We want a robot for the athletes' changing rooms at the winter games, and afterwards for our own experiments in the lab. It drives up to a table, finds the kit lying there and passes an ultraviolet lamp over it on an arm, so nobody has to wipe things down by hand. We'll build ten a year ourselves. A hand-sized patch should get its dose in about five seconds, on 750 mm tables and up to 500 mm in from the edge. If anyone comes close or puts a hand under the lamp, the light goes out and the robot stops, within a metre from full speed.

The part on the floor has to stay within 1,000 x 700 mm and turn round in a 1.2 m circle between the benches. The lift limits us to 170 kg in all. It should do at least 1.2 m/s and take 15 mm sills and 1:12 ramps. Our chargers are for 24 V; plan on 450 W at work and two hours on a charge. The arm carries 5 kg including whatever tool is on it, and comes back to the same spot within 0.5 mm. Our other tools need an ISO 9409-1-50-4-M6 face, and the arm must also fit our bench stands, which take four M8 on a 132 mm circle. We study joint control, so we must be able to open every joint and put it back together. The rooms are damp and everything gets wiped with disinfectant.

Aim for 40,000 euros each in parts and outside work. We have a decent workshop with lathes, mills, welding, printers and an electronics bench. Around us are the usual firms for moulding, forging, castings of all kinds, sheet metal, extrusions, rubber, plastics forming, gears, circuit boards and coating.

---

**Getting between the benches and over the sill**

The 1.2 m circle decides where the driven wheels go. The base is 890 x 580 mm with 60 mm corners. If it turns about its middle, it sweeps a radius of √(385² + 230²) + 60 = 509 mm, a 1.02 m circle. With the driven axle at one end, 306 mm from the middle, the far corner would sweep 1.58 m. So two driven wheels stand at mid-length, 445 mm apart, with a castor near each corner.

Six wheels on a rigid plate don't all touch the floor. With the front castors on a 15 mm sill, the middle rises about 7.5 mm and the driven wheels hang. I put each drive on a swing arm pivoted 185 mm ahead of its axle and at the same height, with 20 mm of travel each way, and press it down with a coil spring. The spring gives about 465 N at 107 mm from the pivot, so 465 x 107/185 = 269 N at the wheel. The drive's own weight brings that to roughly 320 N.

At 148 kg, a start at 1.5 m/s² takes 222 N, or 222 x 0.0625/2 = 6.9 N m a wheel. The gearmotors are rated at 7 N m and peak at 18. At 230 rpm, 125 mm wheels give 1.5 m/s. The same start up a 1:12 ramp takes 343 N, or 10.7 N m a wheel, and friction of 343/640 = 0.54. That is a lot to ask of a damp floor, and a stop on the way down asks the same. So on ramps the navigation computer, which has an inertial sensor, has to start at 0.68 m/s² and keep to 1 m/s, a rule that isn't in the model yet. It must be down to that before the ramp, since the sensor feels a slope only once the robot is on it; so every ramp has to be on its map. Braking there with 222 N gives (222 - 121)/148 = 0.68 m/s², or 0.73 m and 1.5 s plus reaction. The motor controller picks the braking by speed, so that a stop doesn't hang on feeling the slope: 0.68 m/s² from up to 1.05 m/s, which takes at most 0.81 m, and 1.5 m/s² from above. The safety controller cuts the drives after 1.7 s. A cut after 1.1 s would do from full speed, where the stop takes 1 s, but from 1.05 m/s it takes 1.5 s, on the level too, and the cut would come in mid-stop. A wheel that doesn't slow as it should is cut at once, so the longer wait costs nothing. Stopping at 1.5 m/s² takes 0.75 m plus reaction time. I don't brake harder, because the rear castors must stay down.

The battery, 24 V and 50 Ah, hangs in a folded tub under the chassis plate, 50 mm off the floor. Its 11.9 kg that low helps against tipping.

**Reaching across the table**

The arm's links are 425 and 392 mm. With the lamp window 100 mm over a 750 mm table, the tool can stand 911 mm from the arm's vertical axis. On the middle of the base that leaves 466 mm beyond the front edge, and less once I allow a gap to the table. It fails. I move the arm 288 mm forward, which gives 754 mm, or about 700 mm over the table with a 50 mm gap. The price is more weight on the front castors.

The cabinet's height comes from the arm's control box, 475 x 268 mm and 423 mm tall. Laid flat it would take 423 of the tray's 452 mm width and leave no row for relays, computer and lamp driver. Upright, it clears the top rails by 5 mm, and the arm's foot lands at 858 mm.

A welded frame of 30 and 35 mm square tube carries the arm, and the 1.5 mm walls close it. The arm stands on a 16 mm aluminium plate, held by four M8 bolts through sleeves welded into the rails, so that tightening can't crush the tube.

**Six joints in two sizes**

The group wants to open the joints, so I build them from bought gears, frameless motors and encoders instead of buying a closed arm. Planetary gears with 5 arcminutes of play would already give 1.3 mm at 0.9 m. That rules them out against 0.5 mm, so every joint has a 101:1 strain wave gear with a second encoder on its output.

With the arm level and 5 kg at the tool, and link masses estimated, the shoulder needs 9.81 x (5 x 0.91 + 3.6 x 0.86 + 2.3 x 0.62 + 8.4 x 0.21) = 106 N m. The gear is rated at 67 and peaks at 150. With only the 1.7 kg lamp, 700 mm out, it is about 56 N m, which it can hold all day. Full load at full stretch is for short moves.

Using the large joint throughout would be simpler. But its gear and motor weigh 1.34 kg more than the small one's, and three of them at the wrist add 34 N m at the shoulder. So the first three joints are large and the wrists small. A 5 kg load centred 60 mm beyond the tool face can ask 8.4 N m of the first wrist, before the wrist's own weight, against 7.8 rated and 28 peak. To hold 5 kg anywhere, the shoulder and first wrist must get the next larger gear and motor, at some cost and weight. The second wrist sees 5 x 9.81 x (0.082 + 0.060) = 7.0 N m before its own weight, which is close enough to 7.8 that it must be checked.

At 180 degrees a second the large motor turns 3,030 rpm; it is wound for 3,100. The large brake slips at 1.7 N m, or 172 N m at the joint against the 106 above, so it holds the arm. After a power cut at speed, the pin stops a toothed star and the rotor slips on against friction rings. This spares the pin, but the arm runs on a little.

The upper-arm tube is 86 mm with a 3 mm wall. At the shoulder's peak its bending stress is 150,000/15,700 = 10 MPa, so strength is not the limit.

The housings are sand-cast A356, with the seats machined afterwards. Ten robots need sixty housings in three shapes, which pays for patterns but not for die-casting tools. Flanges, shafts and tubes are turned, and the lids are printed. Most links join by a spigot in a collar with radial screws, under a stretched rubber band.

**Light that can go out at once**

A mercury tube needs time to come up after every interlock cut, and puts mercury over the athletes' kit. I use sixteen UV-C LEDs on a 22 mm grid, behind fused silica, because ordinary glass would stop the light. Four strings at 350 mA and about 24 V take 34 W. The heat goes through a 1 mm board with filled vias, a soft pad and the aluminium lamp body to a finned sink with a fan.

I estimate 70 °C at the solder points in a 25 °C room. That is also where the thermistor cuts the lamp, so there is no margin and a warmer room puts it out. The LED board must get a metal core, which runs cooler, and wires soldered to its face, since its plug's pins would short on the metal. Then it must be measured with the vents' covers on.

Two sensors on the head cut the lamp driver directly, but don't stop the arm. They must also trip the arm's control box, and be dependable enough for that. With another tool on, a blind plug on the lamp cable must stand in for them. Two 270 degree scanners at opposite corners look out through the slot under the cover, 178 mm above the floor. The safety controller lets the lamp and arm run only while the wheels stand and both fields are clear. A person lying on the floor is caught only if thicker than that. The trade's test body is 200 mm thick, so the scan plane passes 22 mm under its top; at 198 mm it would be 2 mm, which is no margin on an uneven floor. The skirts and their light guides end 8 mm below the plane. The castor wheels, turning 5 mm below the scanners, allow no lower one, so slighter bodies and legs stay a risk. That is still open: the skirts need a second sensor lower down.

**Wires, and getting at things**

The joints' power and data run through their hollow shafts. The lamp cable can't: the wrist's bore is 7 mm, and the camera's 4 mm USB cable beside the 2.3 mm bus already takes 6.3. It runs outside in conduit, with a loop each for base, shoulder and elbow and one for the three wrists, long enough for the full ±360 degrees. At the ends of travel I expect bends of about 20 mm radius where 40 is usual, so it is a wearing part. That won't do for release: longer loops or less travel must bring the bends to 40 mm.

The base is built first, then the cabinet aside on its cover and four posts. It is lowered on and held by four M10 screws from below. Wheels come out with the robot jacked up and a skirt off; the battery has a plug at each end, and needs both end skirts off. The base electronics need the cabinet lifted off, some 90 kg on three eye bolts, so service needs a hoist. A joint opens from both ends: its circlips, pushed-on code disc and weakly bonded bearings all come apart again.

**Against the brief**

- Finding the kit: to be tested. The head's stereo camera and a vision computer are there for it.
- Dose in five seconds: to be tested, once the group names the dose and the LEDs' ultraviolet output is known.
- Table reach: met at the far end, about 700 mm; poses close to the table's edge to be tested.
- Lamp cut-out and stopping within a metre: to be tested; 0.75 m from full speed and 0.81 m from 1.05 m/s, each plus reaction. The first asks friction of 222/640 = 0.35; if a wet floor gives less, the springs must press harder or the top speed drop. Stopping for a hand under the lamp: missed, since by itself it only puts out the light.
- Floor size: met, 890 x 580 mm, 922 long over the stop button and 607 wide while the castors trail outward. The arm's cable loops can stand further out.
- Turning circle: met, 1.04 m for the base with its stop button; folding the arm inside that circle is to be tested.
- Mass: met by estimate, 148 kg.
- Speed: met on the level, 1.5 m/s; only 1 m/s on ramps, up or down, and the group has yet to say if that is enough.
- Sills and ramps: to be tested, on wet floors too. From rest, a 15 mm sill asks at least 0.855 x 406 = 347 N to lift the front castors, friction of 0.54, so it needs a run-up or stronger springs.
- 24 V: met. Two hours: to be tested, as the 450 W is still to be measured. The battery's 50 Ah, worn to 80%, give 0.8 x 1,200/450 = 2.1 h; 40 Ah would give that only when new, and 1.7 h when worn.
- 5 kg: met for short moves; missed as a steady load at full stretch, or when the wrist holds it far out.
- 0.5 mm: to be tested.
- Tool face: met once the lamp's dowel, which stands 8 mm out of it, is pulled. Stand pattern: met, four 8.5 mm holes on 132 mm.
- Joints that open: met, but the motors' stators and rotors stay bonded in place.
- Damp and wiping: missed at the lamp, whose column vents are open; they need splash-proof covers that still leave it enough air. Elsewhere to be tested. The cabinet top is sealed and the joints have gaskets and a gap seal. As the cabinet holds 230 V, a printed hood, open only below, covers each fan's slots. Its mouth is as large as the slots, about 2,850 mm², but it costs some cooling, and splashes from below can still get in: both to be tested.
- Cost: not costed; the parts list must be priced against the 40,000 euros. Laser-cut sheet, formed covers, sand castings, printed lids and, for now, only two joint sizes serve it.

**Still open**

The model that follows doesn't have these changes yet.

- Holding up its release: arm stop for a hand, covers for the lamp's vents, LED board, stronger joints, wider bends for the lamp cable, a lower sensor on the skirts, the speed rule for ramps.

design.py (build123d, millimetres) builds the pieces and their assembly, and ends with product, the parts list, where each made piece names the folder of its shop programs. Part 1 of 5:

FILE: design.py
"""Ultraviolet disinfection robot: differential-drive base, equipment cabinet, six-axis arm and LED lamp head."""

from collections import defaultdict, namedtuple
from functools import cache
from itertools import cycle
from math import asin, atan, cos, degrees, dist, radians, sin, tan

from build123d import *


# ---- Fits and threads
PITCH = {2: 0.4, 2.5: 0.45, 3: 0.5, 4: 0.7, 5: 0.8, 6: 1, 8: 1.25, 10: 1.5, 12: 1.75, 15: 1, 16: 1.5, 22: 1.5}  # M15, M16 and M22 are fine
CLEAR = {2: 2.4, 2.5: 2.9, 3: 3.4, 4: 4.5, 5: 5.5, 6: 6.6, 8: 9, 10: 11, 12: 12.5}
CAP_HEAD = {2: (3.8, 1.5), 2.5: (4.5, 2), 3: (5.5, 2.5), 4: (7, 3), 5: (8.5, 4), 6: (10, 5), 8: (13, 6), 10: (16, 8)}  # ISO 4762: head, key
SUNK_HEAD = {3: (6.72, 2), 4: (8.96, 2.5)}  # ISO 10642: head, key
LOCK_NUT = {4: (7, 3.2, 5), 8: (13, 6.8, 9.2), 12: (18, 10.8, 14.4)}  # ISO 10511: flats, hexagon's height, whole height
CLINCH = {4: (5.4, 7.9, 2), 6: (8.7, 11, 4)}  # self-clinching nut: hole, body, its height
SLIP, SPIGOT_PLAY, BOND, GRIP, LEAD_IN = 0.04, 0.1, 0.04, 0.012, 0.5  # play of a pilot, a link's spigot, a bonded seat; interference of a bearing (k5); chamfer
DOWEL_PLAY, DOWEL_SLOT = 0.03, 2  # of two dowels, the second stands in a slot that points at the first
PANEL_HOLE = 22.3  # IEC 60947-5-1
SUNK = 0.2  # countersunk heads lie this far under the face

# ---- Arm: axes and pose
ARM_X, ARM_Z = 288, 858  # middle of the mounting face
SHOULDER_H, UPPER_ARM, FOREARM, WRIST_SIDE, WRIST_STEP, TOOL_STEP, UPPER_SIDE = 89.2, 425, 392.25, 109.15, 94.65, 82.3, 135.85
PAN, UPPER_RISE, FORE_RISE, WRIST_RISE, HEAD_TURN = 10, 70.5, -52.5, 5, -14  # degrees; the rises are from level
RATIO, JOINT_TRAVEL, JOINT_SPEED = 101, 360, 180
BLEND, BAND_T = 2, 1
LID_WALL, LID_SEAT, LAND, BOARD_T, BAND_GRIP = 2.2, 6.5, 0.5, 1.6, 0.5
GASKET_T, GASKET_GAP = 1, 0.8  # free and squeezed
GASKET_SINKS = (GASKET_T - GASKET_GAP) / 2
SLIDE_H, SLIDE_GROOVE, SLIDE_BARB, SLIDE_GAP = 2, 2.1, 0.4, 0.25  # the gap outlasts 50 K of warming


class LARGE:
    """Base, shoulder and elbow joint. Z is the joint's axis, toward the lid; X is the axis of the side port."""
    NAME, RATED, PEAK = "Large", 67, 150
    R, END, PORT_R, PORT = 59, -60, 57.5, 61.5  # barrel, its open end, side port, its shoulder
    OUT = PORT - UPPER_SIDE  # where the next link's shoulder meets the output flange
    SEAM, SLANT, TOP, LID_R, LID_TOP_R, LID_EDGE = 49.5, 11, 70, 60, 59.5, 7
    LID_M, LID_PCR, LID_ANGLES, BOSS_R = 3, 52, (45, 135, 225, 315), 4
    COLLAR_R, COLLAR_TOP, BAND_W, SPIGOT_R, SPIGOT_BORE_R = 58, -60.5, 10, 53, 47
    M, SCREWS, RADIAL_Z, RADIAL_L, OUTPUT_L, RING_L = 4, 8, -65.8, 10, 12, 35
    RING_SCREWS, OUTPUT_SCREWS, PHASE_AMPS = 12, 16, 12
    WEB, GEAR_FACE, GEAR_SEAT, RING_T, PILOT_H = -61, -55, -21, 25, 2
    GEAR_R, RING_PCR, OUTPUT_R, OUTPUT_PCR, SPLINE_R, WAVE_L = 55, 51, 43, 38.5, 32, 18  # size 25
    BEARING, SHAFT_R, BEARING_R, BEARING_W, RACE_R, BULKHEAD = "6805", 12.5, 18.5, 7, 14.4, -12
    STATOR_R, GAP_R, ROTOR_BORE_R, STACK_Z, STACK, COIL_H = 42.5, 31.5, 25.5, -5, 13, 5.5
    ROOM_R, SHIELD_Z, SHIELD_T, DUCT_W, DUCT_X, DUCT_Z = 55, 16, 5, 22, 46, (-8, 40)
    SHAFT_BORE_R, END_R, FLAT, SEAL_R, SEAL_W = 9, 11, 0.8, 14, 4  # shaft seal G 22 x 28 x 4
    GROOVE_R, CIRCLIP_T, CIRCLIP_B, CIRCLIP_LUG = 10.5, 1.2, 2.8, 4.2  # DIN 471 22 x 1.2
    TUBE_R, TUBE_BORE_R, TUBE_PCR, TUBE_FLANGE_T, TUBE_SCREW_L = 8, 6.5, 18, 3, 8
    STAR_R, STAR_TEETH, TOOTH_W, DISC_R, MAGNET_R = 21.5, 6, 6, 21, 13
    DISC_SPRING, DISC_SPRINGS, DISC_FORCE, SHIM_R = (34.6, 22.4, 0.5, 1.2), 2, 118, 15  # outside, bore, thickness, height; the star slips at 1.7 N m
    POST_PCR, POST_ANGLES, POST_H, POST_STUD = 47, (22.5, 112.5, 202.5, 292.5), 20, 10
    BOARD_R, BRAKE_ANGLE, LEAD_ANGLE, LEAD_R = 52, 260, 80, 36.5


class SMALL:
    """The three wrist joints, laid out like the large one."""
    NAME, RATED, PEAK = "Small", 7.8, 28
    R, END, PORT_R, PORT = 37.5, -39, 36, 43.5
    OUT = PORT - WRIST_STEP
    SEAM, SLANT, TOP, LID_R, LID_TOP_R, LID_EDGE = 28.5, 16, 59, 38, 36, 9
    LID_M, LID_PCR, LID_ANGLES, BOSS_R = 2.5, 31.5, (60, 180, 300), 3.2
    COLLAR_R, COLLAR_TOP, BAND_W, SPIGOT_R, SPIGOT_BORE_R = 37, -39.5, 7.7, 32.5, 27.5
    M, SCREWS, RADIAL_Z, RADIAL_L, OUTPUT_L, RING_L = 3, 6, -43.7, 8, 10, 20
    RING_SCREWS, OUTPUT_SCREWS, PHASE_AMPS = 8, 8, 2
    WEB, GEAR_FACE, GEAR_SEAT, RING_T, PILOT_H = -40, -35.5, -12, 14, 1.5
    GEAR_R, RING_PCR, OUTPUT_R, OUTPUT_PCR, SPLINE_R, WAVE_L = 35, 32, 25, 22, 18, 13  # size 14
    BEARING, SHAFT_R, BEARING_R, BEARING_W, RACE_R, BULKHEAD = "6803", 8.5, 13, 5, 9.95, -5.5
    STATOR_R, GAP_R, ROTOR_BORE_R, STACK_Z, STACK, COIL_H = 25, 17.5, 13, -1, 8, 3.5
    ROOM_R, SHIELD_Z, SHIELD_T, DUCT_W, DUCT_X, DUCT_Z = 34, 13, 3, 14, 27.5, (-6, 25)
    SHAFT_BORE_R, END_R, FLAT, SEAL_R, SEAL_W = 5.5, 7, 0.6, 10, 3  # shaft seal G 14 x 20 x 3
    GROOVE_R, CIRCLIP_T, CIRCLIP_B, CIRCLIP_LUG = 6.7, 1, 2.1, 3.5  # DIN 471 14 x 1
    TUBE_R, TUBE_BORE_R, TUBE_PCR, TUBE_FLANGE_T, TUBE_SCREW_L = 4.8, 3.5, 13.5, 2.5, 6
    STAR_R, STAR_TEETH, TOOTH_W, DISC_R, MAGNET_R = 15.5, 4, 4, 15, 9
    DISC_SPRING, DISC_SPRINGS, DISC_FORCE, SHIM_R = (23.7, 14.3, 0.4, 0.9), 1, 81, 10  # 75 N as set: the star slips at 0.36 N m
    POST_PCR, POST_ANGLES, POST_H, POST_STUD = 28.3, (30, 150, 270), 18, 8
    BOARD_R, BRAKE_ANGLE, LEAD_ANGLE, LEAD_R = 31.7, 220, 100, 21.5


SOLENOID, PIN_D, PIN_H, PIN_STROKE, PIN_GAP, EAR_X, EAR_Y, SOLENOID_EAR = (14, 10, 10), 3, 6, 3, 0.8, 4.5, 7.5, 2
BEARING_LIP, AIR_GAP, STAR_T, STAR_DEPTH, FRICTION_T, NOTCH_W = 1.5, 0.6, 1.8, 3.5, 1, 9
DISC_RESERVE, SHIM_T = 0.2, 0.3  # each brake's stack is gauged and its shim chosen from 0.1 to 0.5, so that the disc spring stands this far from flat, within 0.05
MAGNET_T, MAGNET_STEP, PUSH_ON, GROOVE_PLAY, BUS_HOLE = 2, 0.5, 0.03, 0.1, 7  # PUSH_ON: interference of encoder hubs and seals
BUS_D = {"Large": 3.5, "Small": 2.3}  # the twisted bus in the arm and in the wrist
for _j in (LARGE, SMALL):  # levels that follow from the stack
    _j.SHIELD_TOP = _j.SHIELD_Z + _j.SHIELD_T
    _j.BOARD_Z = _j.SHIELD_TOP + _j.POST_H
    _j.TRACK_Z = _j.BOARD_Z - 3  # face of both encoder tracks, under the board's read heads
    _j.SPIGOT_L = _j.WEB - _j.OUT - 0.2
    _j.NOSE_R = _j.SHAFT_R - 0.5
    _j.WAVE_Z = _j.GEAR_FACE + 3  # floor of the wave generator's recess, on its circlip
    _j.STAR_Z = _j.SHIELD_TOP + PIN_H - STAR_T / 2
    _j.BRAKE_SEAT = round(_j.STAR_Z - FRICTION_T - SHIM_T, 1)
    _j.SQUEEZE = _j.DISC_SPRING[3] - _j.DISC_SPRING[2] - DISC_RESERVE  # there a disc spring's force hardly changes with wear
    _j.CIRCLIP_Z = round(_j.STAR_Z + STAR_T + FRICTION_T + _j.DISC_SPRING[3] + (_j.DISC_SPRINGS - 1) * _j.DISC_SPRING[2] - _j.SQUEEZE, 1)
    _j.TAIL = _j.TRACK_Z - MAGNET_T - 0.5
TUBE_PORT, UPPER_R, UPPER_WALL, UPPER_FLANGE_R, UPPER_FLANGE_T, UPPER_PCR, UPPER_SCREWS, UPPER_PILOT, UPPER_ROOT = 68, 43, 3, 57, 5, 52, 10, 3, 3
FORE_R, FORE_WALL, FORE_SEAT_R, FORE_SEAT_L, FORE_BORE_R, NECK_X, FORE_END = 37.5, 3.5, 34.5, 16, 29, 75, 57.5
FORE_SIDE = WRIST_SIDE - WRIST_STEP
ELBOW_FACE = LARGE.PORT - FORE_SIDE
ELBOW_ROWS = [((-57.5, ELBOW_FACE), (57.5, ELBOW_FACE), 10.5), ((-55, 26), (58, 44.5), 6), ((-40, -4), (60, 42.5), 5),
              ((-8, -30), (63.5, 41), 5), ((35, -39.5), (69, 39.6), 6), ((NECK_X, -39), (NECK_X, 39), 10)]  # back, throat, wall
FOOT_R, FOOT_RIM, FOOT_PCR, FOOT_HOLE, FOOT_SEAT, FOOT_DOWEL_R = 74.5, 10, 66, 8.5, 8, 57  # four M8 on a 132 circle
TOOL_R, TOOL_BOSS_R, TOOL_BOSS_H, TOOL_PCR, TOOL_RECESS_R, TOOL_RECESS = 37.5, 31.5, 6.5, 25, 15.75, 6  # ISO 9409-1-50-4-M6
TOOL_FLOOR, TOOL_SOCKET_Z, TOOL_SOCKET_ANGLE, TOOL_SOCKET_L = -68, -61, 60, 11
TOOL_DOWEL_OUT = 8  # the dowel stands this far out of the tool face, through the boom and into the adapter
TOOL_DOWEL_FLOAT = 1  # the adapter's hole is blind and ends this far under the dowel, so that the dowel can't drop into the head
TOOL_SOCKET_PITCH = 1  # M8 x 1 for panel and coupling, IEC 61076-2-104
TOOL_BOARD_R, TOOL_BOARD_PCR, TOOL_BOARD_ANGLES, TOOL_SPACER = 26, 22, (50, 140, 290), 3  # angles from the socket
TOOL_TIE_AT, TOOL_TIE_W = (-3.5, -16), 10

# ---- Lamp head, from the tool face
COLUMN_TOP_R, COLUMN_FOOT_R, COLUMN_FLATS, COLUMN_END = 38, 47, 86, -106
COLUMN_BORE_R, COLUMN_ROOF, COLUMN_PCR, COLUMN_SCREWS, HEAD_LEAD_Z = 34, -18, 40.5, (70, 160, 270), -46  # the screws' angles let it on one way only
HEAD_SOCKET_ANGLE, HEAD_SOCKET_Z, HEAD_SOCKET_SEAT = 134, -32, 39.5  # on a spot face at this radius
HEAD_SOCKET_M, HEAD_SOCKET_H, HEAD_SOCKET_L = 15, 2, 10  # flush, so that its elbow plug lies close to the column
LAMP_W, LAMP_T, LAMP_CORNER, BEZEL_T = 132, 13, 4, 3
LED_SEAT, LED_BOARD_W, LED_ROWS, LED_PITCH, REFLECTOR_T, REFLECTOR_CONE = 4.5, 100, 4, 22, 3, 2.2
PAD_T, PAD_GAP, PAD_W, PAD_PLAY, LAND_R = 0.5, 0.4, 80, 0.5, 3.5  # the board is screwed down on metal lands, which leave the pad squeezed by a fifth
LAMP_FLOOR = LED_SEAT - PAD_GAP
WINDOW_W, WINDOW_T, BEZEL_OPENING, BEZEL_SCREW, LED_PLUG_X, LED_PLUG_WAY, LED_BOARD_T = 108, 2, 96, 60.5, -28.5, (9, 14), 1
SINK_L, SINK_H, SINK_BASE, SINK_GAPS, FIN_T, FIN_GAP, SINK_RIB = 46, 41, 7, 6, 1, 3.5, 6  # with the head's skin it sheds 34 W at 21 K
HEAD_FAN, HEAD_FAN_T, HEAD_FAN_HOLES, BAFFLE_T, VENT_D = 40, 20, 32, 1.5, 10
INLETS, OUTLETS = ((32, 54, 76, 98), (-50, -38, -26)), (range(58, 160, 20), (-89, -77))  # angles and heights of the vents above and below the baffle
BOOM_L, BOOM_W, BOOM_H, BOOM_T, BOOM_ROOT, BOOM_CORNER = 132, 36, 10, 4, 8, 3  # BOOM_T: its floor under the tool face
CAMERA_X, CAMERA, BARREL_D, BARREL_L, BASELINE = 122, (44, 34, 8), 18, 15, 22
CHANNEL_X, CHANNEL_W, CHANNEL_H, BOOM_PLAY, SENSOR_L = 44, 16, 7, 0.4, 32  # under the boom, for the presence sensor and its leads
HAND_SENSOR, HAND_SENSOR_AIM, HAND_SENSOR_SCREWS = (26, 14, 18), 35, (9, -6)  # on the lamp's far edge, aimed across the lit patch

# ---- Lamp cable, outside the arm
CONDUIT_BORE, CONDUIT_GRIP, TIE_H, TIE_PAD = 7, 10.4, 8, 20  # corrugated conduit NW 7; the bore of its ties and gland; its axis above a tie's seat
SLACK = {"base": 575, "shoulder": 565, "elbow": 575, "wrists": 900}  # free length across each joint, for its whole travel
SHOULDER_TIE, UPPER_TIE, ELBOW_TIE, FORE_TIE = (22, 14, -8), (156, -10, 21), (36, 55, -10), (100, 87, -70)  # along the barrel or tube, round it, skew
ELBOW_LID_TIE, WRIST_LID_TIE = (30, 56), (12, -38)  # off the lid's middle toward the link, and the cable's rise
PLUG_RISE, PLUG_ELBOW = 78, (9, 19)  # of the cable from the head's elbow plug; the plug's tail and height

# ---- Base
BASE_L, BASE_W, DECK_Z, BASE_CORNER = 890, 580, 352, 60
COVER_RIM, COVER_EDGE, COVER_SLOPE, SHELL_T, DRAFT = 224, 324, 56, 3, 3
SKIRT_DEPTH, SKIRT_INSET, SKIRT_TOP, SKIRT_WING, SKIRT_LOW, SKIRT_ARCH = 42, 3, 166, 133, 53, 58
SIDE_SKIRT, END_SKIRT = (-336, 336, 176), (-248, 178, 150)  # both wing tips, half width of the apron
GUIDE_W, GUIDE_T, GUIDE_MARGIN, GLUE_LINE, STRIP_L = 54, 3, 20, 0.12, {"Side": 500, "End": 290}
WHEEL_R, WHEEL_W, TRACK, CASTOR_X, CASTOR_Y, CASTOR_TRAIL = 62.5, 32, 445, 306, 203, 38
DRIVE_RAMP = 1.5  # m/s2: the motor controller starts and stops no harder, so that the rear castors stay down
DRIVE_SHOULDER, CASTOR_SHOULDER = 7, 11  # radii of the treads: the castors' are crowned, so that they swivel easily
CHASSIS_Z, CHASSIS_T, CHASSIS_X, CHASSIS_Y, CHASSIS_H = 155, 4, 381, 226, 75
CHASSIS_TOP = CHASSIS_Z + CHASSIS_T
SIDE_WALL, END_WALL, EAR_EDGE, CORNER_CUT = 255, 150, 235, 548
TUB_L, TUB_W, TUB_Z, TUB_T = 720, 194, 50, 3
BATTERY, BATTERY_X, BATTERY_SCREWS, BATTERY_WAY = (530, 180, 95), 0, (360, 120), (-335, 60)
POST_X, POST_Y, POST_R, POST_NECK_R, CUSHION_T, CUSHION_GAP = 270, 150, 15, 10, 3, 2.4
# To reach the base's units, the deck connector's plugs are pulled and four screws undone through the wheel arches.
# Cabinet, cover and posts then lift off as one on three eye bolts, level with the arm turned 65 degrees to the far side, and stand on the posts.
POST_PILOT_R, POST_PILOT_L, POST_PLAY, POST_WASHER = 8, 3.5, 0.6, (10.5, 25, 4)  # washer DIN 7349
SWING_Y, SWING_T, SWING_H, PIVOT_X, PIVOT_Z, PIVOT_D = 182, 20, 35, 185, WHEEL_R, 10  # both arms trail, from pivots at the axle's height
STOP_X, STOP_PLAY, LUG_R = 130, 6, 14  # the wheels rise and drop 20
SWING_TOP = PIVOT_Z + SWING_H / 2
GEARBOX_PCR, GEARBOX_PILOT_R, AXLE_R, AXLE_L, KEY_W, KEY_L, MOTOR_Y, MOTOR_Z, MOTOR_R, MOTOR_LEAD_X = 29, 17.5, 8.5, 46, 5, 16, 138, 95, 30, 118
SWING_PLAY, WASHER_R, WASHER_T = 0.8, 13, 5
SPRING_X, SPRING_OD, SPRING_WIRE, SPRING_COILS, SPRING_FREE, SEAT_T, SEAT_H = 78, 36, 4, 9, 123, 3, 8  # 320 N on the wheel, 260 at full drop
SPRING_L = CHASSIS_Z - SWING_TOP - 2 * SEAT_T
SCANNER_X, SCANNER_Y, SCANNER_Z, SCANNER_BACK = 386, 231, 130, 55  # 5 above the castor wheels
SCAN_Z, SCAN_WINDOW = 178, 26  # the scan plane lies in the slot between light guides and cover, 22 under the top of a body 200 thick lying on the floor
SKIRT_PORTS, SKIRT_PORT_D = (-189, -158), 14
ANGLE_W, ANGLE_T, ANGLE_FOOT, ANGLE_SCREW, SENSOR_HOLES = 48, 4, 32, (22, 8), (86, 121)
SCANNER_FOOT, SCANNER_FIX, SCANNER_ROWS, SCANNER_SPREAD, SCANNER_DOWEL = 64, (66, 101), (18, 54), 14, (4, 8)  # two dowels aim each scanner and three M5 hold it, beside the castor's head
SWITCH_X, SWITCH_W, SWITCH_FOOT, SWITCH_H = 360, 40, 70, 31  # key and charging plug go in from the sides, between the skirts
CLEAT_W, CLEAT_T, CLEAT_L, CLEAT_H, CLEAT_SCREW, SIDE_CLEAT, END_CLEAT = 30, 4, 82, 36, 74, 111, 118
DEPTH_CAMERA_X, LENS_PITCH = 370, 30
RISER_AT, RISER_OPENING, RISER_POST_D = (194, 38), (64, 150), 14  # the deck connector stands on the chassis, and the cover passes over it
RAIL_L, RAIL_W, RAIL_T, RAIL_H, RAIL_POSTS = 660, 16, 4, 120, (-320, 0, 320)

# ---- Cabinet
CABINET_L, CABINET_W, CABINET_TOP, SHEET_T, TOP_LIP, TOP_PLAY, GAP = 780, 470, 852, 1.5, 25, 0.8, 1
BOX, POST_BOX, BOX_WALL, BOX_R = 30, 35, 2, 3  # square tube of rails and corner posts
PLATE_L, PLATE_W, PLATE_T, PLATE_BOLT_Y = 190, 184, 16, 76
PLATE_WASHER, PLATE_LIFT = (8.4, 16, 1.6), (84, 50)  # ISO 7089; M8 for an eye bolt DIN 580
PLATE_BEAD = 4.5  # sealant fills the slot round the plate, and sheds liquid from it
SLEEVE_D, SLEEVE_WALL, SLEEVE_HOLE = 14, 2.5, 14.25  # welded through the rails, so that the plate's bolts can't crush them
FRAME_TOP = ARM_Z - PLATE_T
FACE_X, FACE_Y = CABINET_L / 2 - SHEET_T, CABINET_W / 2 - SHEET_T
CORNER_X, CORNER_Y = FACE_X - POST_BOX / 2, FACE_Y - POST_BOX / 2
RAIL_X, RAIL_Y = FACE_X - SHEET_T - BOX / 2, FACE_Y - SHEET_T - BOX / 2  # the rails stand back by the walls' thickness
PLATE_BOLT_X = RAIL_X - ARM_X
LIFT_POINTS, LIFT_H = [(-RAIL_X, -PLATE_BOLT_Y), (-RAIL_X, PLATE_BOLT_Y)], CABINET_TOP - SHEET_T - FRAME_TOP + BOX  # for the other two eye bolts, under the pendant
WALL_LOW, WALL_TOP, SERVICE_TOP = DECK_Z + GAP, FRAME_TOP - 7, CABINET_TOP - TOP_LIP - GAP  # the fixed walls run up behind the top's lip
STUD_Z, SIDE_STUDS, END_STUDS = (DECK_Z + BOX / 2, FRAME_TOP - 20), (-325, 0, 325), (-165, 165)
SERVICE_Z, SERVICE_SCREWS = (DECK_Z + BOX / 2, FRAME_TOP - 22), (-300, -100, 100, 300)
TRAY_L, TRAY_W, TRAY_T, TRAY_SCREW_X, TOP_SCREW_X = 700, 452, 2, 235, 270
RIVET_D, RIVET_HEAD, STUD_HOLE, SOCKET_HOLE, EARTH_Y = 6, 7, 8, 14, 60  # holes for M4 rivet nuts, M5 studs and their spanner
TRAY_TOP = DECK_Z + BOX + TRAY_T
FAN, FAN_T, FAN_HOLES, FAN_X, FAN_Z = 92, 25, 82.5, 190, 690
FAN_HOOD = 96, 43, 2  # width, depth, wall: it stays inside the base's outline, and its mouth is as large as the fan's slots
TOP_GLAND, CABINET_RAIL_Y = (303, 118), 94
# The pendant's cable enters at the top of the rear wall, from a drip loop. Its plug passes the hole, which a slit grommet then closes.
TOP_GROMMET, TOP_GROMMET_HOLE, GROMMET_GRIP, PENDANT_CABLE_D = (88, 785), 30, 0.2, 7  # y and z
STOP_BOX, STOP_Y, STOP_Z, STOP_BUTTON_Z = (64, 120, 46), -201, 758, 18
STOP_FIX_Y, STOP_FIX, RESET_Y = -184, 38, 130
PULL_X, PULL_Z, PULL, PULL_WALL = 292, 640, (90, 34, 20), 1.5  # the service wall's grips
KEEPER_NECK, KEEPER_HEAD, KEEPER_H = 7, 15, 5  # the control box's far ears slide under two keepers
PENDANT, PENDANT_AT, PENDANT_TURN = (226, 320, 38), (-283, -22), 7
PENDANT_NOTCH_X, PENDANT_NOTCH = 42, (44, 16, 20)

# ---- Electrical units: name as sold, case, grams, finish, and sockets (plug, x, y on the top face)
Unit = namedtuple("Unit", "sold size grams finish sockets")
POWER, SIGNAL2, SIGNAL4, SIGNAL8 = "pluggable 5.08 2", "pluggable 3.81 2", "pluggable 3.81 4", "pluggable 3.81 8"
MOUTH = {"SB50": (37, 16), "XT90": (22, 11), "XT60": (16, 8.5), "MR60": (21, 9), "RJ45": (14, 13), "USB-A": (14, 7), "USB-C": (9, 4), "C13": (25, 18), "M17 17": (18, 18),
         "M17 4": (18, 18), POWER: (11, 15), SIGNAL4: (17, 11), SIGNAL8: (32, 11), SIGNAL2: (9, 11), "JST PH 2": (6, 4.7), "JST PH 3": (8, 4.7), "JST PH 4": (10, 4.7),
         "JST XH 2": (8, 6), "JST XH 4": (13, 6), "ferrule": (6, 6)}
UNITS = {
    "Fuse block": Unit("distribution block 24 V 50 A with electronic fuses that reset at power-on: two outlets to 40 A, six to 10 A", (130, 84, 34), 420, "black plastic",
                       {"in": ("SB50", -40, 20), "heavy": ("SB50", 40, 20), "drive": ("XT90", 0, 20), **{f"f{k + 1}": (POWER, 20 * k - 50, -20) for k in range(6)}}),
    "Contactor": Unit("safety contactor, two poles, 24 V 40 A, coil 24 V, mirror contact", (56, 60, 56), 380, "dark grey plastic",
                      {"in": ("XT90", -14, 14), "out": ("XT90", 14, 14), "coil": (SIGNAL4, 0, -14)}),
    "Motor controller": Unit("dual brushless motor controller 24 V 2 x 30 A with logic supply, two-channel STO, quick-stop input, looped-through encoder inputs and brake outputs", (130, 84, 30), 520, "blue paint",
                             {"in": ("XT90", -45, 27), "usb": ("USB-C", 45, 27), "m1": ("MR60", -15, 27), "m2": ("MR60", 15, 27), "e1": (SIGNAL8, -30, -27), "e2": (SIGNAL8, 30, -27),
                              "sto": (SIGNAL4, -44, 0), "speed": (SIGNAL8, 0, 0), "logic": (POWER, 44, 0)}),
    "Safety controller": Unit("safety controller 24 V 5 W, PL d, with inputs for two scanners, stop loop and charger's pilot, two-axis speed monitor and six safe outputs", (100, 84, 56), 450, "yellow plastic",
                              {"in": (POWER, -36, 27), "coil": (SIGNAL4, -10, 27), "stop": (SIGNAL8, 27, 27), "s1": (SIGNAL8, 24, -27), "s2": (SIGNAL8, -24, -27),
                               "sto": (SIGNAL4, 34, 0), "speed": (SIGNAL8, -2, 0), "pilot": (SIGNAL2, -36, 0)}),
    "Navigation computer": Unit("fanless computer 24 V 35 W with inertial sensor", (140, 90, 50), 1300, "dark grey paint",
                                {"in": (POWER, -50, 22), "lan": ("RJ45", 30, 22), **{f"u{k + 1}": ("USB-A", 24 * k - 48, -20) for k in range(5)}}),
    "Router": Unit("wireless router 24 V 6 W", (90, 70, 28), 220, "white plastic", {"in": (POWER, -28, 0), "l1": ("RJ45", 0, 0), "l2": ("RJ45", 26, 0)}),
    "Light driver": Unit("RGB strip driver 24 V 3 A, four outlets, USB", (84, 60, 26), 120, "grey plastic",
                         {"in": (POWER, -22, 14), "usb": ("USB-C", 22, 14), **{f"o{k + 1}": ("JST XH 4", 19 * k - 28.5, -14) for k in range(4)}}),
    "Deck connector": Unit("connector block with leads: power 24 V 50 A, stop loop, guard loop, Ethernet", (100, 46, 24), 180, "black plastic",
                           {"power": ("SB50", 26, 0), "stop": (SIGNAL4, -10, 12), "guard": (SIGNAL4, -10, -12), "lan": ("RJ45", -35, 0)}),
    "Inverter": Unit("sine inverter 24 V to 230 V 1000 W with breaker and insulation monitor", (220, 126, 76), 2800, "aluminium",
                     {"in": ("SB50", 80, 0), "out": ("C13", -60, 0), "earth": ("ferrule", 92, -46)}),
    "Vision computer": Unit("fanless vision computer 24 V 60 W with digital inputs and outputs", (140, 90, 56), 1700, "black paint",
                            {"in": (POWER, -50, 0), "lan": ("RJ45", -22, 0), "usb": ("USB-A", 4, 0), "io": ("JST XH 2", 30, 0)}),
    "Network switch": Unit("Ethernet switch 24 V 3 W", (90, 70, 28), 250, "dark grey paint", {"in": (POWER, 32, 0), **{f"l{k + 1}": ("RJ45", 21 * k - 32, 0) for k in range(3)}}),
    "Safety relay": Unit("two-channel safety relay 24 V with monitored reset and six contacts of 6 A", (76, 90, 60), 450, "yellow plastic",
                         {"in": (POWER, 24, 22), "lamp": (POWER, 24, -22), "button": (SIGNAL4, -22, 22), "arm": (SIGNAL8, -14, -22), "base": (SIGNAL4, 2, 22), "reset": ("JST XH 2", -22, 0)}),
    "Guard relay": Unit("two-channel force-guided relay 24 V for safe outputs, three contacts of 6 A and feedback contact", (52, 44, 60), 170, "yellow plastic",
                        {"in": (POWER, 13, 11), "lamp": (POWER, -13, 11), "coil": (SIGNAL4, -13, -12), "arm": (SIGNAL4, 13, -12)}),
    "Lamp driver": Unit("four-channel constant-current LED driver 24 V in, 4 x 350 mA 12 to 28 V out, common anode, with open- and shorted-string cut-out, thermistor cut-out, fan outlet and two interlock inputs",
                        (76, 70, 32), 240, "aluminium",
                        {"in": (POWER, -22, 16), "dim": ("JST XH 2", 0, 16), "out": (SIGNAL8, 16, -16), "guard": (SIGNAL4, 24, 16), "fan": ("JST PH 2", -22, -16)}),
    "Arm control box": Unit("arm control box 230 V, 48 V 12 A peak out behind a slow 8 A fuse, with safety board and braking resistor", (475, 268, 423), 15000, "light grey paint", {}),
}
BOX_SOCKETS = {"mains": ("C13", -70, 190), "arm": ("M17 4", 55, 300), "lan": ("RJ45", 90, 215), "stop": (SIGNAL8, 90, 250), "guard": (SIGNAL4, 40, 215), "pendant": ("M17 17", 100, 370)}  # y, z on its end
EAR_L, EAR_T = 16, 2


# ================================================================ Features

X, Y, Z = Vector(1, 0, 0), Vector(0, 1, 0), Vector(0, 0, 1)
UP = (Align.CENTER, Align.CENTER, Align.MIN)
Holes = namedtuple("Holes", "spots d depth tap sink ream fine", defaults=(0, False, False, 0))  # each spot's Z points out of the work; tap: length of thread; sink: for ISO 10642, or its diameter; fine: a pitch
Flange = namedtuple("Flange", "start end height holes", defaults=((),))  # folded up on the right of start to end; holes: along, height, diameter
Sheet = namedtuple("Sheet", "web t flanges", defaults=((),))


def polar(r, angle):
    return r * cos(radians(angle)), r * sin(radians(angle))


def spread(count):
    return [(k + 0.5) * 360 / count for k in range(count)]


def four(x, y):
    return [(x, y), (-x, y), (-x, -y), (x, -y)]


def spots(points, z, down=False):
    return [Pos(x, y, z) * Rot(180 * down, 0, 0) for x, y in points]


def circle_of(r, angles, z, down=False):
    return spots([polar(r, a) for a in angles], z, down)


def radial(r, angles, z):
    return [Rot(0, 0, a) * Pos(r, 0, z) * Rot(0, 90, 0) for a in angles]


def tapped(at, m, length):
    return Holes(at, m, length + 3 * PITCH[m], length)


def pitch_of(h):
    return h.fine or PITCH[h.d]


def sink_d(h):
    return SUNK_HEAD[int(h.d)][0] + 2 * SUNK if h.sink is True else h.sink


def drill(*patterns):
    """Plain, tapped and countersunk holes in the part being built."""
    for h in patterns:
        r, start = h.d / 2, 0.1
        mouth = [(sink_d(h) / 2 + start, start), (r, r - sink_d(h) / 2)] if h.sink else [(r, start)]
        floor = [(r, -h.tap), (r - pitch_of(h) / 2, -h.tap), (r - pitch_of(h) / 2, -h.depth)] if 0 < h.tap < h.depth else [(r, -h.depth)]
        with BuildPart(mode=Mode.PRIVATE) as hole:
            revolve(half_section([(0, start), *mouth, *floor, (0, -h.depth)]), Axis.Z)
        with Locations(*h.spots):
            add(hole.part, mode=Mode.SUBTRACT)


def dowel_slot(hole, at):
    """For a second dowel at that place: as wide as the first one's hole, and in line with it."""
    along = flat(hole.spots[0], 0).position - at.position
    with BuildSketch(Plane(at.position, x_dir=along, z_dir=Z)) as slot:
        SlotCenterToCenter(DOWEL_SLOT, hole.d)
    return slot.sketch


def cut_socket(plug, at, depth=8):
    with Locations(at):
        Box(*MOUTH[plug], 2 * depth, mode=Mode.SUBTRACT)
        with Locations((0, 0, -depth)):
            Box(MOUTH[plug][0] / 2, 1, depth - 1, align=UP)  # the row of contacts


def chamfered(corners):
    """A turned outline (r, z); a third figure breaks that corner by so much."""
    out = []
    for k, (r, z, *size) in enumerate(corners):
        ends = (corners[k - 1], corners[(k + 1) % len(corners)])
        out += [(r + (e[0] - r) * size[0] / dist(e[:2], (r, z)), z + (e[1] - z) * size[0] / dist(e[:2], (r, z))) for e in ends] if size else [(r, z)]
    return out


def half_section(corners):
    with BuildSketch(Plane.XZ) as section:
        with BuildLine():
            Polyline(*chamfered(corners), close=True)
        make_face()
    return section.sketch


def ring_outline(inner, outer, low, high, edge=0):
    edge = (edge,) if edge else ()
    return [(inner, low), (outer, low, *edge), (outer, high, *edge), (inner, high)]


def flange_plane(f):
    """X points out of the web, Y up the flange, Z along the bend from its end to its start."""
    along = (Vector(f.start) - Vector(f.end)).normalized()
    return Plane(f.end, x_dir=Z.cross(along), z_dir=along)


def folded(sheet):
    """A web with its flanges bent up square, inside radius one thickness."""
    t = sheet.t
    with BuildPart() as part:
        extrude(sheet.web, t, dir=Z)
        for f in sheet.flanges:
            plane, length = flange_plane(f), dist(f.start, f.end)
            with BuildSketch(plane):
                with BuildLine():
                    CenterArc((0, t * 2), t * 2, -90, 90)
                    CenterArc((0, t * 2), t, -90, 90)
                    Polyline((t * 2, t * 2), (t * 2, f.height), (t, f.height), (t, t * 2))
                    Line((0, 0), (0, t))
                make_face()
            extrude(amount=length, dir=plane.z_dir)
            for along, height, d in f.holes:
                drill(Holes([plane.location * Pos(t * 2, height, length - along) * Rot(0, 90, 0)], d, t))
    return part.part


def make_ring(inner, outer, low, high, edge=0):
    with BuildPart() as ring:
        revolve(half_section(ring_outline(inner, outer, low, high, edge)), Axis.Z)
    return ring.part


# ================================================================ Arm joints

def seam(j, lift=0):
    """The slanted face between housing and lid."""
    return Plane(Pos(0, 0, j.SEAM) * Rot(0, -j.SLANT, 0)).offset(lift)


def lid_spots(j, lift=0):
    return [Pos(x, y, j.SEAM + x * tan(radians(j.SLANT)) + lift) for x, y in (polar(j.LID_PCR, a) for a in j.LID_ANGLES)]


def solenoid_place(j):
    return Rot(0, 0, j.BRAKE_ANGLE) * Pos(j.STAR_R + PIN_GAP, 0, j.SHIELD_TOP)


def room_sketch(j, inset=0):
    """The room under the lid, with the bosses of the lid's screws."""
    with BuildSketch() as room:
        Circle(j.ROOM_R - inset)
        with Locations(*[polar(j.LID_PCR, a) for a in j.LID_ANGLES]):
            Circle(j.BOSS_R + inset, mode=Mode.SUBTRACT)
        fillet([v for v in room.vertices() if abs(v.Y) > 1 and abs(Vector(v).length - j.ROOM_R + inset) < 0.01], 6.5 - inset)
    return room.sketch


def duct_sketch(j):
    """The cable way from the side port past the motor, seen along the port."""
    with BuildSketch() as duct:
        with Locations((0, sum(j.DUCT_Z) / 2)):
            SlotOverall(j.DUCT_Z[1] - j.DUCT_Z[0], j.DUCT_W, rotation=90)
    return duct.sketch


def tee(j, low, high, port):
    """Barrel and side port, blended."""
    with BuildPart() as body:
        with Locations(Pos(0, 0, low) * Rot(0, 0, 180)):
            Cylinder(j.R, high - low, align=UP)
        with Locations(Rot(0, 90, 0)):
            Cylinder(j.PORT_R, port, align=UP)
        fillet(body.edges().filter_by(GeomType.BSPLINE), BLEND)
    return body.part


def housing_bores(j):
    """Radius, from, to: gear seat, bearing lip, bearing seat, room for the windings, stator seat."""
    return [(j.GEAR_R, j.END, j.GEAR_SEAT), (j.BEARING_R - BEARING_LIP, j.GEAR_SEAT, j.BULKHEAD - j.BEARING_W),
            (j.BEARING_R + 0.01, j.BULKHEAD - j.BEARING_W, j.BULKHEAD), (j.STATOR_R - 1, j.BULKHEAD, j.STACK_Z), (j.STATOR_R, j.STACK_Z, j.SHIELD_Z)]


def spigot_holes(j, shoulder):
    """Threads for the radial screws of an output flange, in a spigot that stands on that place."""
    wall = j.SPIGOT_R - j.SPIGOT_BORE_R + 1
    return Holes([shoulder * at for at in radial(j.SPIGOT_R, spread(j.SCREWS), j.RADIAL_Z - j.OUT)], j.M, wall, wall)


def housing_holes(j, flanged=False):
    port = Plane.YZ.offset(TUBE_PORT if flanged else j.PORT).location
    return {"gear": tapped(circle_of(j.RING_PCR, spread(j.RING_SCREWS), j.GEAR_SEAT, True), j.M, j.RING_L - j.RING_T + 1.5),
            "posts": tapped(circle_of(j.POST_PCR, j.POST_ANGLES, j.SHIELD_Z), j.LID_M, 6.5),
            "lands": Holes(lid_spots(j, 1), 4, 1 + LAND),
            "lid": tapped(lid_spots(j, -LAND), j.LID_M, 6.5),
            "port": tapped([port * at for at in upper_tube_spots(0)], 4, 8.5) if flanged else spigot_holes(j, port)}


def make_housing(j, flanged=False):
    """The side port ends in a spigot for the next output flange, or flat for the upper arm's tube."""
    port = TUBE_PORT if flanged else j.PORT
    with BuildPart() as housing:
        add(tee(j, j.END, j.TOP, port))
        split(bisect_by=seam(j), keep=Keep.BOTTOM)
        if not flanged:
            with Locations(Plane.YZ.offset(port)):
                Cylinder(j.SPIGOT_R - SPIGOT_PLAY / 2, j.SPIGOT_L, align=UP)
            chamfer(housing.faces().sort_by(Axis.X)[-1].edges(), LEAD_IN)
        with Locations(Plane.YZ.offset(j.R + 1)):
            Cylinder(j.SPIGOT_BORE_R, j.R, align=UP, mode=Mode.SUBTRACT)
        for r, low, high in housing_bores(j):
            with Locations((0, 0, low)):
                Cylinder(r, high - low, align=UP, mode=Mode.SUBTRACT)
        for r, z in ((j.GEAR_R, j.END), (j.BEARING_R + 0.01, j.BULKHEAD)):
            chamfer([e for e in housing.edges().filter_by(GeomType.CIRCLE) if abs(e.radius - r) + abs(e.arc_center.Z - z) < 0.001], 0.3)
        extrude(Pos(0, 0, j.SHIELD_Z) * room_sketch(j), j.TOP, mode=Mode.SUBTRACT)
        extrude(Plane.YZ.offset(j.DUCT_X) * duct_sketch(j), j.R, mode=Mode.SUBTRACT)
        drill(*housing_holes(j, flanged).values())
    return housing.part


def lid_section(j, inset):
    low = j.SEAM - j.R * tan(radians(j.SLANT)) - 4
    with BuildSketch(Plane.XZ) as section:
        Polygon((0, low), (j.LID_R - inset, low), (j.LID_TOP_R - inset, j.TOP - 1.5 - inset), (j.R / 2, j.TOP - inset), (0, j.TOP - inset), align=None)
        fillet(section.vertices().sort_by(Axis.X)[-2], j.LID_EDGE - inset)
        fillet(section.vertices().group_by(Axis.Y)[-1].sort_by(Axis.X)[-1], 150)
    return section.sketch


def make_lid(j):
    well = CAP_HEAD[j.LID_M][0] + 0.7
    with BuildPart() as lid:
        revolve(lid_section(j, 0), Axis.Z)
        revolve(lid_section(j, LID_WALL), Axis.Z, mode=Mode.SUBTRACT)
        with BuildPart():  # screw columns
            with Locations(*lid_spots(j, -3)):
                Cylinder(well / 2 + 1.3, j.TOP, align=UP)
            revolve(lid_section(j, LID_WALL / 2), Axis.Z, mode=Mode.INTERSECT)
        with BuildPart():  # bead round the rim
            Cylinder(j.LID_R + 0.6, j.TOP, align=UP)
            Cylinder(j.ROOM_R - 1.7, j.TOP, align=UP, mode=Mode.SUBTRACT)
            split(bisect_by=seam(j, GASKET_GAP + 2), keep=Keep.BOTTOM)
        split(bisect_by=seam(j, GASKET_GAP), keep=Keep.TOP)
        with BuildPart():  # lip that centres it in the housing
            Cylinder(j.ROOM_R - 0.3, j.TOP, align=UP)
            Cylinder(j.ROOM_R - 1.7, j.TOP, align=UP, mode=Mode.SUBTRACT)
            with Locations(*circle_of(j.LID_PCR, j.LID_ANGLES, 0)):
                Cylinder(12, j.TOP, align=UP, mode=Mode.SUBTRACT)
            with Locations(seam(j)):
                Box(3 * j.R, 3 * j.R, 3, mode=Mode.INTERSECT)
        drill(Holes(lid_spots(j, LID_SEAT + j.TOP), well, j.TOP), Holes(lid_spots(j, LID_SEAT), CLEAR[j.LID_M], LID_SEAT + 2))
    return lid.part


def lid_gasket(j):
    stretch = 1 / cos(radians(j.SLANT))
    with BuildSketch() as web:
        Ellipse(j.R * stretch, j.R)
        Ellipse((j.ROOM_R + 0.3) * stretch, j.ROOM_R + 0.3, mode=Mode.SUBTRACT)
        with Locations(*[(at.position.X * stretch, at.position.Y) for at in lid_spots(j)]):
            Circle(j.BOSS_R + 0.8)
            Circle(CLEAR[j.LID_M] / 2 + 0.2, mode=Mode.SUBTRACT)
    return Sheet(web.sketch, GASKET_T)


def make_lid_gasket(j):
    return folded(lid_gasket(j))


def collar_outline(j):
    """The socket for a spigot, with a bright rim and the band's seat."""
    step = j.COLLAR_TOP - j.BAND_W - 0.3
    return [(j.SPIGOT_R, j.WEB, 0.6), (j.SPIGOT_R, j.OUT, LEAD_IN), (j.COLLAR_R, j.OUT, LEAD_IN), (j.COLLAR_R, step - 0.8), (j.COLLAR_R - BAND_T, step)]


def collar_holes(j):
    return Holes(radial(j.COLLAR_R - BAND_T, spread(j.SCREWS), j.RADIAL_Z), CLEAR[j.M], 6, sink=True)


def output_flange_outline(j):
    neck, top = j.GEAR_R - 2, j.GEAR_FACE + j.PILOT_H
    return [(j.SEAL_R, j.WEB, 0.3), *collar_outline(j), (j.COLLAR_R - BAND_T, j.COLLAR_TOP), (j.GEAR_R - 0.4, j.COLLAR_TOP), (j.GEAR_R - 0.4, j.END + 2),
            (neck - SLIDE_BARB, j.END + 2), (neck - SLIDE_BARB, j.END + 2 + SLIDE_GROOVE), (neck, j.END + 2 + SLIDE_GROOVE),
            (neck, top, LEAD_IN), (j.OUTPUT_R, top, LEAD_IN), (j.OUTPUT_R, j.GEAR_FACE), (j.SEAL_R, j.GEAR_FACE, 0.3)]


def output_flange_holes(j):
    web = j.GEAR_FACE - j.WEB
    return [collar_holes(j), Holes(circle_of(j.OUTPUT_PCR, spread(j.OUTPUT_SCREWS), j.WEB, True), CLEAR[j.M], web), Holes(circle_of(j.TUBE_PCR, spread(3), j.WEB, True), j.LID_M, web, web)]


def make_output_flange(j):
    with BuildPart() as flange:
        revolve(half_section(output_flange_outline(j)), Axis.Z)
        drill(*output_flange_holes(j))
    return flange.part


def slide_ring_outline(j):
    """A gap seal, sprung into the groove of the output flange."""
    bore, rim, low = j.GEAR_R - 2 - SLIDE_BARB, j.GEAR_R - SLIDE_GAP, j.END + 2
    return [(bore, low), (rim, low), (rim, low + SLIDE_H, 0.3), (bore, low + SLIDE_H)]


def make_slide_ring(j):
    with BuildPart() as ring:
        revolve(half_section(slide_ring_outline(j)), Axis.Z)
    return ring.part


def make_band(j):
    """Its bore is under the seat's size, so that it grips."""
    return make_ring(j.COLLAR_R - BAND_T - BAND_GRIP, j.COLLAR_R, j.COLLAR_TOP - j.BAND_W, j.COLLAR_TOP)


def cable_tube_outline(j):
    """Flange and pilot hold it true on the output flange; the magnet ring sits on the shoulder at its top. Both mouths are flared for the wires."""
    back, rim, pilot, step = j.WEB - j.TUBE_FLANGE_T, j.TUBE_PCR + j.LID_M + 1, j.SEAL_R - SLIP / 4, j.GEAR_FACE - j.SEAL_W
    seat, shoulder = j.TUBE_R - MAGNET_STEP - BOND / 2, j.TRACK_Z - MAGNET_T
    return [(j.TUBE_BORE_R, back + 3), (j.TUBE_BORE_R + 0.8, back + 0.8), (j.TUBE_BORE_R + 2, back), (rim, back, 0.3), (rim, j.WEB), (pilot, j.WEB), (pilot, step, 0.3), (j.TUBE_R, step),
            (j.TUBE_R, shoulder), (seat, shoulder), (seat, j.TRACK_Z, 0.2), (j.TUBE_BORE_R, j.TRACK_Z, 0.4)]


def cable_tube_holes(j):
    return Holes(circle_of(j.TUBE_PCR, spread(3), j.WEB - j.TUBE_FLANGE_T, True), CLEAR[j.LID_M], j.TUBE_FLANGE_T)


def make_cable_tube(j):
    with BuildPart() as tube:
        revolve(half_section(cable_tube_outline(j)), Axis.Z)
        drill(cable_tube_holes(j))
    return tube.part


def make_shaft_seal(j):
    """Its lip faces the reducer's grease, and presses on the rotor shaft's nose."""
    low, rim, lip = j.GEAR_FACE - j.SEAL_W, j.SEAL_R + PUSH_ON, j.END_R - 0.2
    return make_revolved((j.END_R + 0.5, low), (rim, low, 0.3), (rim, j.GEAR_FACE), (rim - 1, j.GEAR_FACE), (rim - 1, low + 1), (j.END_R + 1.2, low + 1),
                         (lip + 0.7, j.GEAR_FACE - 0.3), (lip, j.GEAR_FACE - 0.7), (j.END_R + 0.5, low + 1))

def rotor_shaft_outline(j):
    """From the seal's journal past the seats of wave generator, bearing, magnets and bearing to the brake's."""
    nose, seat, hub, brake = j.GEAR_FACE - j.SEAL_W + 0.5, j.SHAFT_R + GRIP / 2, j.ROTOR_BORE_R - BOND / 2, j.BRAKE_SEAT
    shoulder, low, high = j.RACE_R - 0.2, j.STACK_Z - 2, j.STACK_Z + j.STACK + 2
    return [(j.SHAFT_BORE_R, nose), (j.END_R, nose, LEAD_IN), (j.END_R, j.WAVE_Z + GROOVE_PLAY), (j.NOSE_R, j.WAVE_Z + GROOVE_PLAY, 0.3), (j.NOSE_R, j.GEAR_SEAT - 1), (seat, j.GEAR_SEAT),
            (seat, j.BULKHEAD), (shoulder, j.BULKHEAD), (shoulder, low - 1.5), (hub + 1.5, low - 1.5), (hub + 1.5, low), (hub, low), (hub, high, LEAD_IN), (shoulder, high),
            (shoulder, j.SHIELD_Z), (seat, j.SHIELD_Z), (seat, brake, 0.3), (j.END_R, brake), (j.END_R, j.TAIL, 0.3), (j.SHAFT_BORE_R, j.TAIL)]


def shaft_flats(j):
    """For the wave generator and the friction rings: each flat's height over the axis, its shoulder and its open end."""
    return [(j.NOSE_R - j.FLAT, j.GEAR_FACE + 1 + j.WAVE_L, j.WAVE_Z), (j.END_R - j.FLAT, j.BRAKE_SEAT, j.TAIL)]


def shaft_grooves(j):
    """Lower flanks of the circlips' grooves."""
    return [j.WAVE_Z - j.CIRCLIP_T, j.CIRCLIP_Z - GROOVE_PLAY]


def make_rotor_shaft(j):
    with BuildPart() as shaft:
        revolve(half_section(rotor_shaft_outline(j)), Axis.Z)
        for z in shaft_grooves(j):
            revolve(half_section(ring_outline(j.GROOVE_R, j.SHAFT_R, z, z + j.CIRCLIP_T + GROOVE_PLAY)), Axis.Z, mode=Mode.SUBTRACT)
        for x, shoulder, end in shaft_flats(j):
            with Locations((x + 1, 0, (shoulder + end) / 2)):
                Box(2, 2 * j.NOSE_R, abs(end - shoulder), mode=Mode.SUBTRACT)
    return shaft.part


def d_hole(r, flat, play):
    with BuildSketch() as hole:
        Circle(r + play / 2)
        with Locations((r + play / 2, 0)):
            Rectangle(2 * flat, 2 * r, mode=Mode.SUBTRACT)
    return hole.sketch


def brake_star(j):
    """Its bore is round: when the pin catches a tooth, the rotor runs on and is braked by the friction rings."""
    with BuildSketch() as web:
        with PolarLocations(j.STAR_R - STAR_DEPTH, j.STAR_TEETH, j.BRAKE_ANGLE + 180 / j.STAR_TEETH):
            RectangleRounded(2 * STAR_DEPTH - 0.2, j.TOOTH_W, 0.8)
        Circle(j.STAR_R - STAR_DEPTH)
        Circle(j.END_R + 0.15, mode=Mode.SUBTRACT)
    return Sheet(web.sketch, STAR_T)


def make_brake_star(j):
    return folded(brake_star(j))


def friction_ring(j):
    with BuildSketch() as web:
        Circle(j.STAR_R - STAR_DEPTH)
        add(d_hole(j.END_R, j.FLAT, 0.2), mode=Mode.SUBTRACT)
    return Sheet(web.sketch, FRICTION_T)


def make_friction_ring(j):
    return folded(friction_ring(j))


def make_brake_shim(j):
    return make_ring(j.END_R + 0.05, j.SHIM_R, 0, SHIM_T)


def make_disc_spring(j):
    """Drawn at its free height."""
    outside, bore, t, height = j.DISC_SPRING
    return make_revolved((outside / 2, 0), (outside / 2, t), (bore / 2, height), (bore / 2, height - t))


def make_circlip(j):
    gap = 0.8 * j.CIRCLIP_LUG
    with BuildPart() as clip:
        with BuildSketch():
            with Locations((-0.2 * j.CIRCLIP_B, 0)):
                Circle(j.GROOVE_R + 0.8 * j.CIRCLIP_B)
            Rectangle(2 * j.END_R, 3 * gap, align=(Align.MIN, Align.CENTER))
            Circle(j.GROOVE_R + j.CIRCLIP_LUG, mode=Mode.INTERSECT)
            Circle(j.GROOVE_R, mode=Mode.SUBTRACT)
            Rectangle(2 * j.END_R, gap, align=(Align.MIN, Align.CENTER), mode=Mode.SUBTRACT)
            with Locations((j.GROOVE_R + 0.35 * j.CIRCLIP_LUG, 0)), GridLocations(1, 2 * gap, 1, 2):
                Circle(gap / 4, mode=Mode.SUBTRACT)  # for the pliers
        extrude(amount=j.CIRCLIP_T)
    return clip.part


def notches(*cuts):
    """Open slots for wires: angle, radius of the root, width."""
    with BuildSketch() as slots:
        for angle, root, width in cuts:
            with Locations(Rot(0, 0, angle) * Pos(root + 20, 0)):
                RectangleRounded(40, width, min(width / 2 - 0.1, 4))
    return slots.sketch


def end_shield_outline(j):
    pilot, seat, top = j.STATOR_R - SLIP / 2, j.BEARING_R + 0.01, j.SHIELD_Z + j.BEARING_W
    return [(seat, j.SHIELD_Z - 1, LEAD_IN), (pilot, j.SHIELD_Z - 1, 0.3), (pilot, j.SHIELD_Z), (j.ROOM_R, j.SHIELD_Z), (j.ROOM_R, j.SHIELD_TOP), (j.BEARING_R + 2.5, j.SHIELD_TOP),
            (j.BEARING_R + 2.5, top + 1.4, LEAD_IN), (j.BEARING_R - BEARING_LIP, top + 1.4), (j.BEARING_R - BEARING_LIP, top + 0.1), (seat, top + 0.1)]


def end_shield_sketch(j):
    with BuildSketch() as plan:
        add(room_sketch(j, 2))
        add(notches((0, j.DUCT_X - 1, j.DUCT_W), (j.LEAD_ANGLE, j.LEAD_R - 3.5, NOTCH_W)), mode=Mode.SUBTRACT)
    return plan.sketch


def end_shield_holes(j):
    return [Holes(circle_of(j.POST_PCR, j.POST_ANGLES, j.SHIELD_TOP), CLEAR[j.LID_M], j.SHIELD_T),
            Holes([solenoid_place(j) * Pos(EAR_X, y) for y in (-EAR_Y, EAR_Y)], 2.5, j.SHIELD_T + 1, j.SHIELD_T + 1)]


def make_end_shield(j):
    with BuildPart() as shield:
        revolve(half_section(end_shield_outline(j)), Axis.Z)
        extrude(end_shield_sketch(j), j.TOP, mode=Mode.INTERSECT)
        drill(*end_shield_holes(j))
    return shield.part


def duct_hold(j):
    return Pos(j.DUCT_X + 3, 0, j.SHIELD_Z + j.SHIELD_T / 2)


def duct_grip(j):
    """Rubber that fills the end shield's notch. The bus is pressed into it through the slit."""
    with BuildSketch() as web:
        add(notches((0, j.DUCT_X - 1, j.DUCT_W)))
        Circle(j.ROOM_R - 1, mode=Mode.INTERSECT)
        with Locations((duct_hold(j).position.X, 0)):
            Circle(BUS_D[j.NAME] / 2, mode=Mode.SUBTRACT)
            Rectangle(j.DUCT_W, 0.4, align=(Align.MIN, Align.CENTER), mode=Mode.SUBTRACT)
    return Sheet(web.sketch, j.SHIELD_T)


def make_duct_grip(j):
    return folded(duct_grip(j))


def drive_board_sketch(j):
    with BuildSketch() as plan:
        Circle(j.BOARD_R)
        Circle(BUS_HOLE / 2, mode=Mode.SUBTRACT)
        with Locations(*[polar(j.LID_PCR, a) for a in j.LID_ANGLES]):
            Circle(j.BOSS_R + 1.3, mode=Mode.SUBTRACT)
        add(notches((0, j.DUCT_X - 2, j.DUCT_W - 2), (j.LEAD_ANGLE, j.BOARD_R - 7, NOTCH_W), (j.BRAKE_ANGLE, j.BOARD_R - 5, 6)), mode=Mode.SUBTRACT)
    return plan.sketch


def make_drive_board(j):
    with BuildPart() as board:
        extrude(drive_board_sketch(j), BOARD_T)
        drill(Holes(circle_of(j.POST_PCR, j.POST_ANGLES, BOARD_T), j.LID_M + 0.2, BOARD_T))
    return board.part


def gear_output_holes(j):
    return Holes(circle_of(j.OUTPUT_PCR, spread(j.OUTPUT_SCREWS), j.GEAR_FACE, True), j.M, 8, 8)


def raceway(j, r):
    """The vee of the crossed roller bearing, from the output side to the motor side."""
    middle, vee = j.GEAR_SEAT - j.RING_T / 2 - 2, j.RING_T / 7
    return [(r, middle - vee), (r + vee, middle), (r, middle + vee)]


def make_gear_ring(j):
    """Outer ring of the crossed roller bearing with the hat-shaped flexspline."""
    front, bore, cup, rim = j.GEAR_SEAT - j.RING_T, j.OUTPUT_R + 0.1, j.SPLINE_R - 0.1, j.GEAR_R - SLIP / 2
    with BuildPart() as ring:
        revolve(half_section([(bore, front), (rim, front, LEAD_IN), (rim, j.GEAR_SEAT, LEAD_IN), (bore, j.GEAR_SEAT), (bore, j.GEAR_SEAT - 1), (cup - 0.6, j.GEAR_SEAT - 1),
                              (cup - 0.6, j.GEAR_FACE + 1), (cup, j.GEAR_FACE + 1), (cup, j.GEAR_SEAT - 1.6), (bore, j.GEAR_SEAT - 1.6), *raceway(j, bore)[::-1]]), Axis.Z)
        drill(Holes(circle_of(j.RING_PCR, spread(j.RING_SCREWS), j.GEAR_SEAT), CLEAR[j.M], j.RING_T))
    return ring.part


def make_gear_output(j):
    """Circular spline with the inner ring of the crossed roller bearing."""
    rim, teeth, back = j.OUTPUT_R - SLIP / 2, j.GEAR_FACE + j.WAVE_L * 0.6, j.GEAR_SEAT - 4
    with BuildPart() as output:
        revolve(half_section([(j.SPLINE_R, j.GEAR_FACE), (rim, j.GEAR_FACE, LEAD_IN), *raceway(j, rim), (rim, back), (j.SPLINE_R + 1.5, back), (j.SPLINE_R + 1.5, teeth), (j.SPLINE_R, teeth)]), Axis.Z)
        drill(gear_output_holes(j))
    return output.part


def make_wave_generator(j):
    front = j.GEAR_FACE + 1
    with BuildPart() as wave:
        with Locations((0, 0, front)):
            Cylinder(j.SPLINE_R - 0.8, j.WAVE_L / 2, align=UP)
            Cylinder(j.NOSE_R + 4, j.WAVE_L, align=UP)
        revolve(half_section(ring_outline(j.SPLINE_R * 0.75, j.SPLINE_R * 0.88, front, front + 1)), Axis.Z, mode=Mode.SUBTRACT)  # ball track
        extrude(Pos(0, 0, front) * d_hole(j.NOSE_R, j.FLAT, SLIP / 2), j.WAVE_L, mode=Mode.SUBTRACT)
        with Locations((0, 0, front)):
            Cylinder(j.END_R + j.CIRCLIP_LUG + 1, j.WAVE_Z - front, align=UP, mode=Mode.SUBTRACT)  # room for its circlip
    return wave.part


def make_stator(j):
    with BuildPart() as stator:
        revolve(half_section(ring_outline(j.GAP_R, j.STATOR_R - BOND / 2, j.STACK_Z, j.STACK_Z + j.STACK, 0.3)), Axis.Z)
        revolve(half_section(ring_outline(j.GAP_R + 1.3, j.STATOR_R - 2, j.STACK_Z - j.COIL_H, j.STACK_Z + j.STACK + j.COIL_H, 0.6)), Axis.Z)
        with Locations((0, 0, j.STACK_Z)), PolarLocations(j.GAP_R, 18):  # slot mouths
            Box(2.4, 1.2, j.STACK, align=UP, mode=Mode.SUBTRACT)
    return stator.part


def make_rotor(j):
    low, high, rim = j.STACK_Z - 2, j.STACK_Z + j.STACK + 2, j.GAP_R - AIR_GAP
    with BuildPart() as rotor:
        revolve(half_section([(j.ROTOR_BORE_R, low, LEAD_IN), (rim, low), (rim, high), (j.ROTOR_BORE_R, high)]), Axis.Z)
        with Locations((0, 0, low)), PolarLocations(rim, 20):  # gaps between the magnets
            Box(3, 0.5, high - low, align=UP, mode=Mode.SUBTRACT)
    return rotor.part


def make_inner_ring(j):
    with BuildPart() as ring:
        revolve(half_section([(j.SHAFT_R, 0, 0.3), (j.RACE_R, 0), (j.RACE_R, j.BEARING_W), (j.SHAFT_R, j.BEARING_W, 0.3)]), Axis.Z)
    return ring.part


def make_outer_ring(j):
    return make_ring(j.RACE_R + 0.1, j.BEARING_R, 0, j.BEARING_W, 0.3)


def make_code_disc(j):
    bore, low, step, cup = j.END_R - PUSH_ON / 2, j.CIRCLIP_Z + j.CIRCLIP_T, j.TAIL, j.MAGNET_R + 0.7
    with BuildPart() as disc:
        revolve(half_section([(bore, low), (cup + 1.5, low), (cup + 1.5, j.TRACK_Z - 1), (j.DISC_R, j.TRACK_Z - 1), (j.DISC_R, j.TRACK_Z), (cup, j.TRACK_Z), (cup, step), (bore, step)]), Axis.Z)
    return disc.part
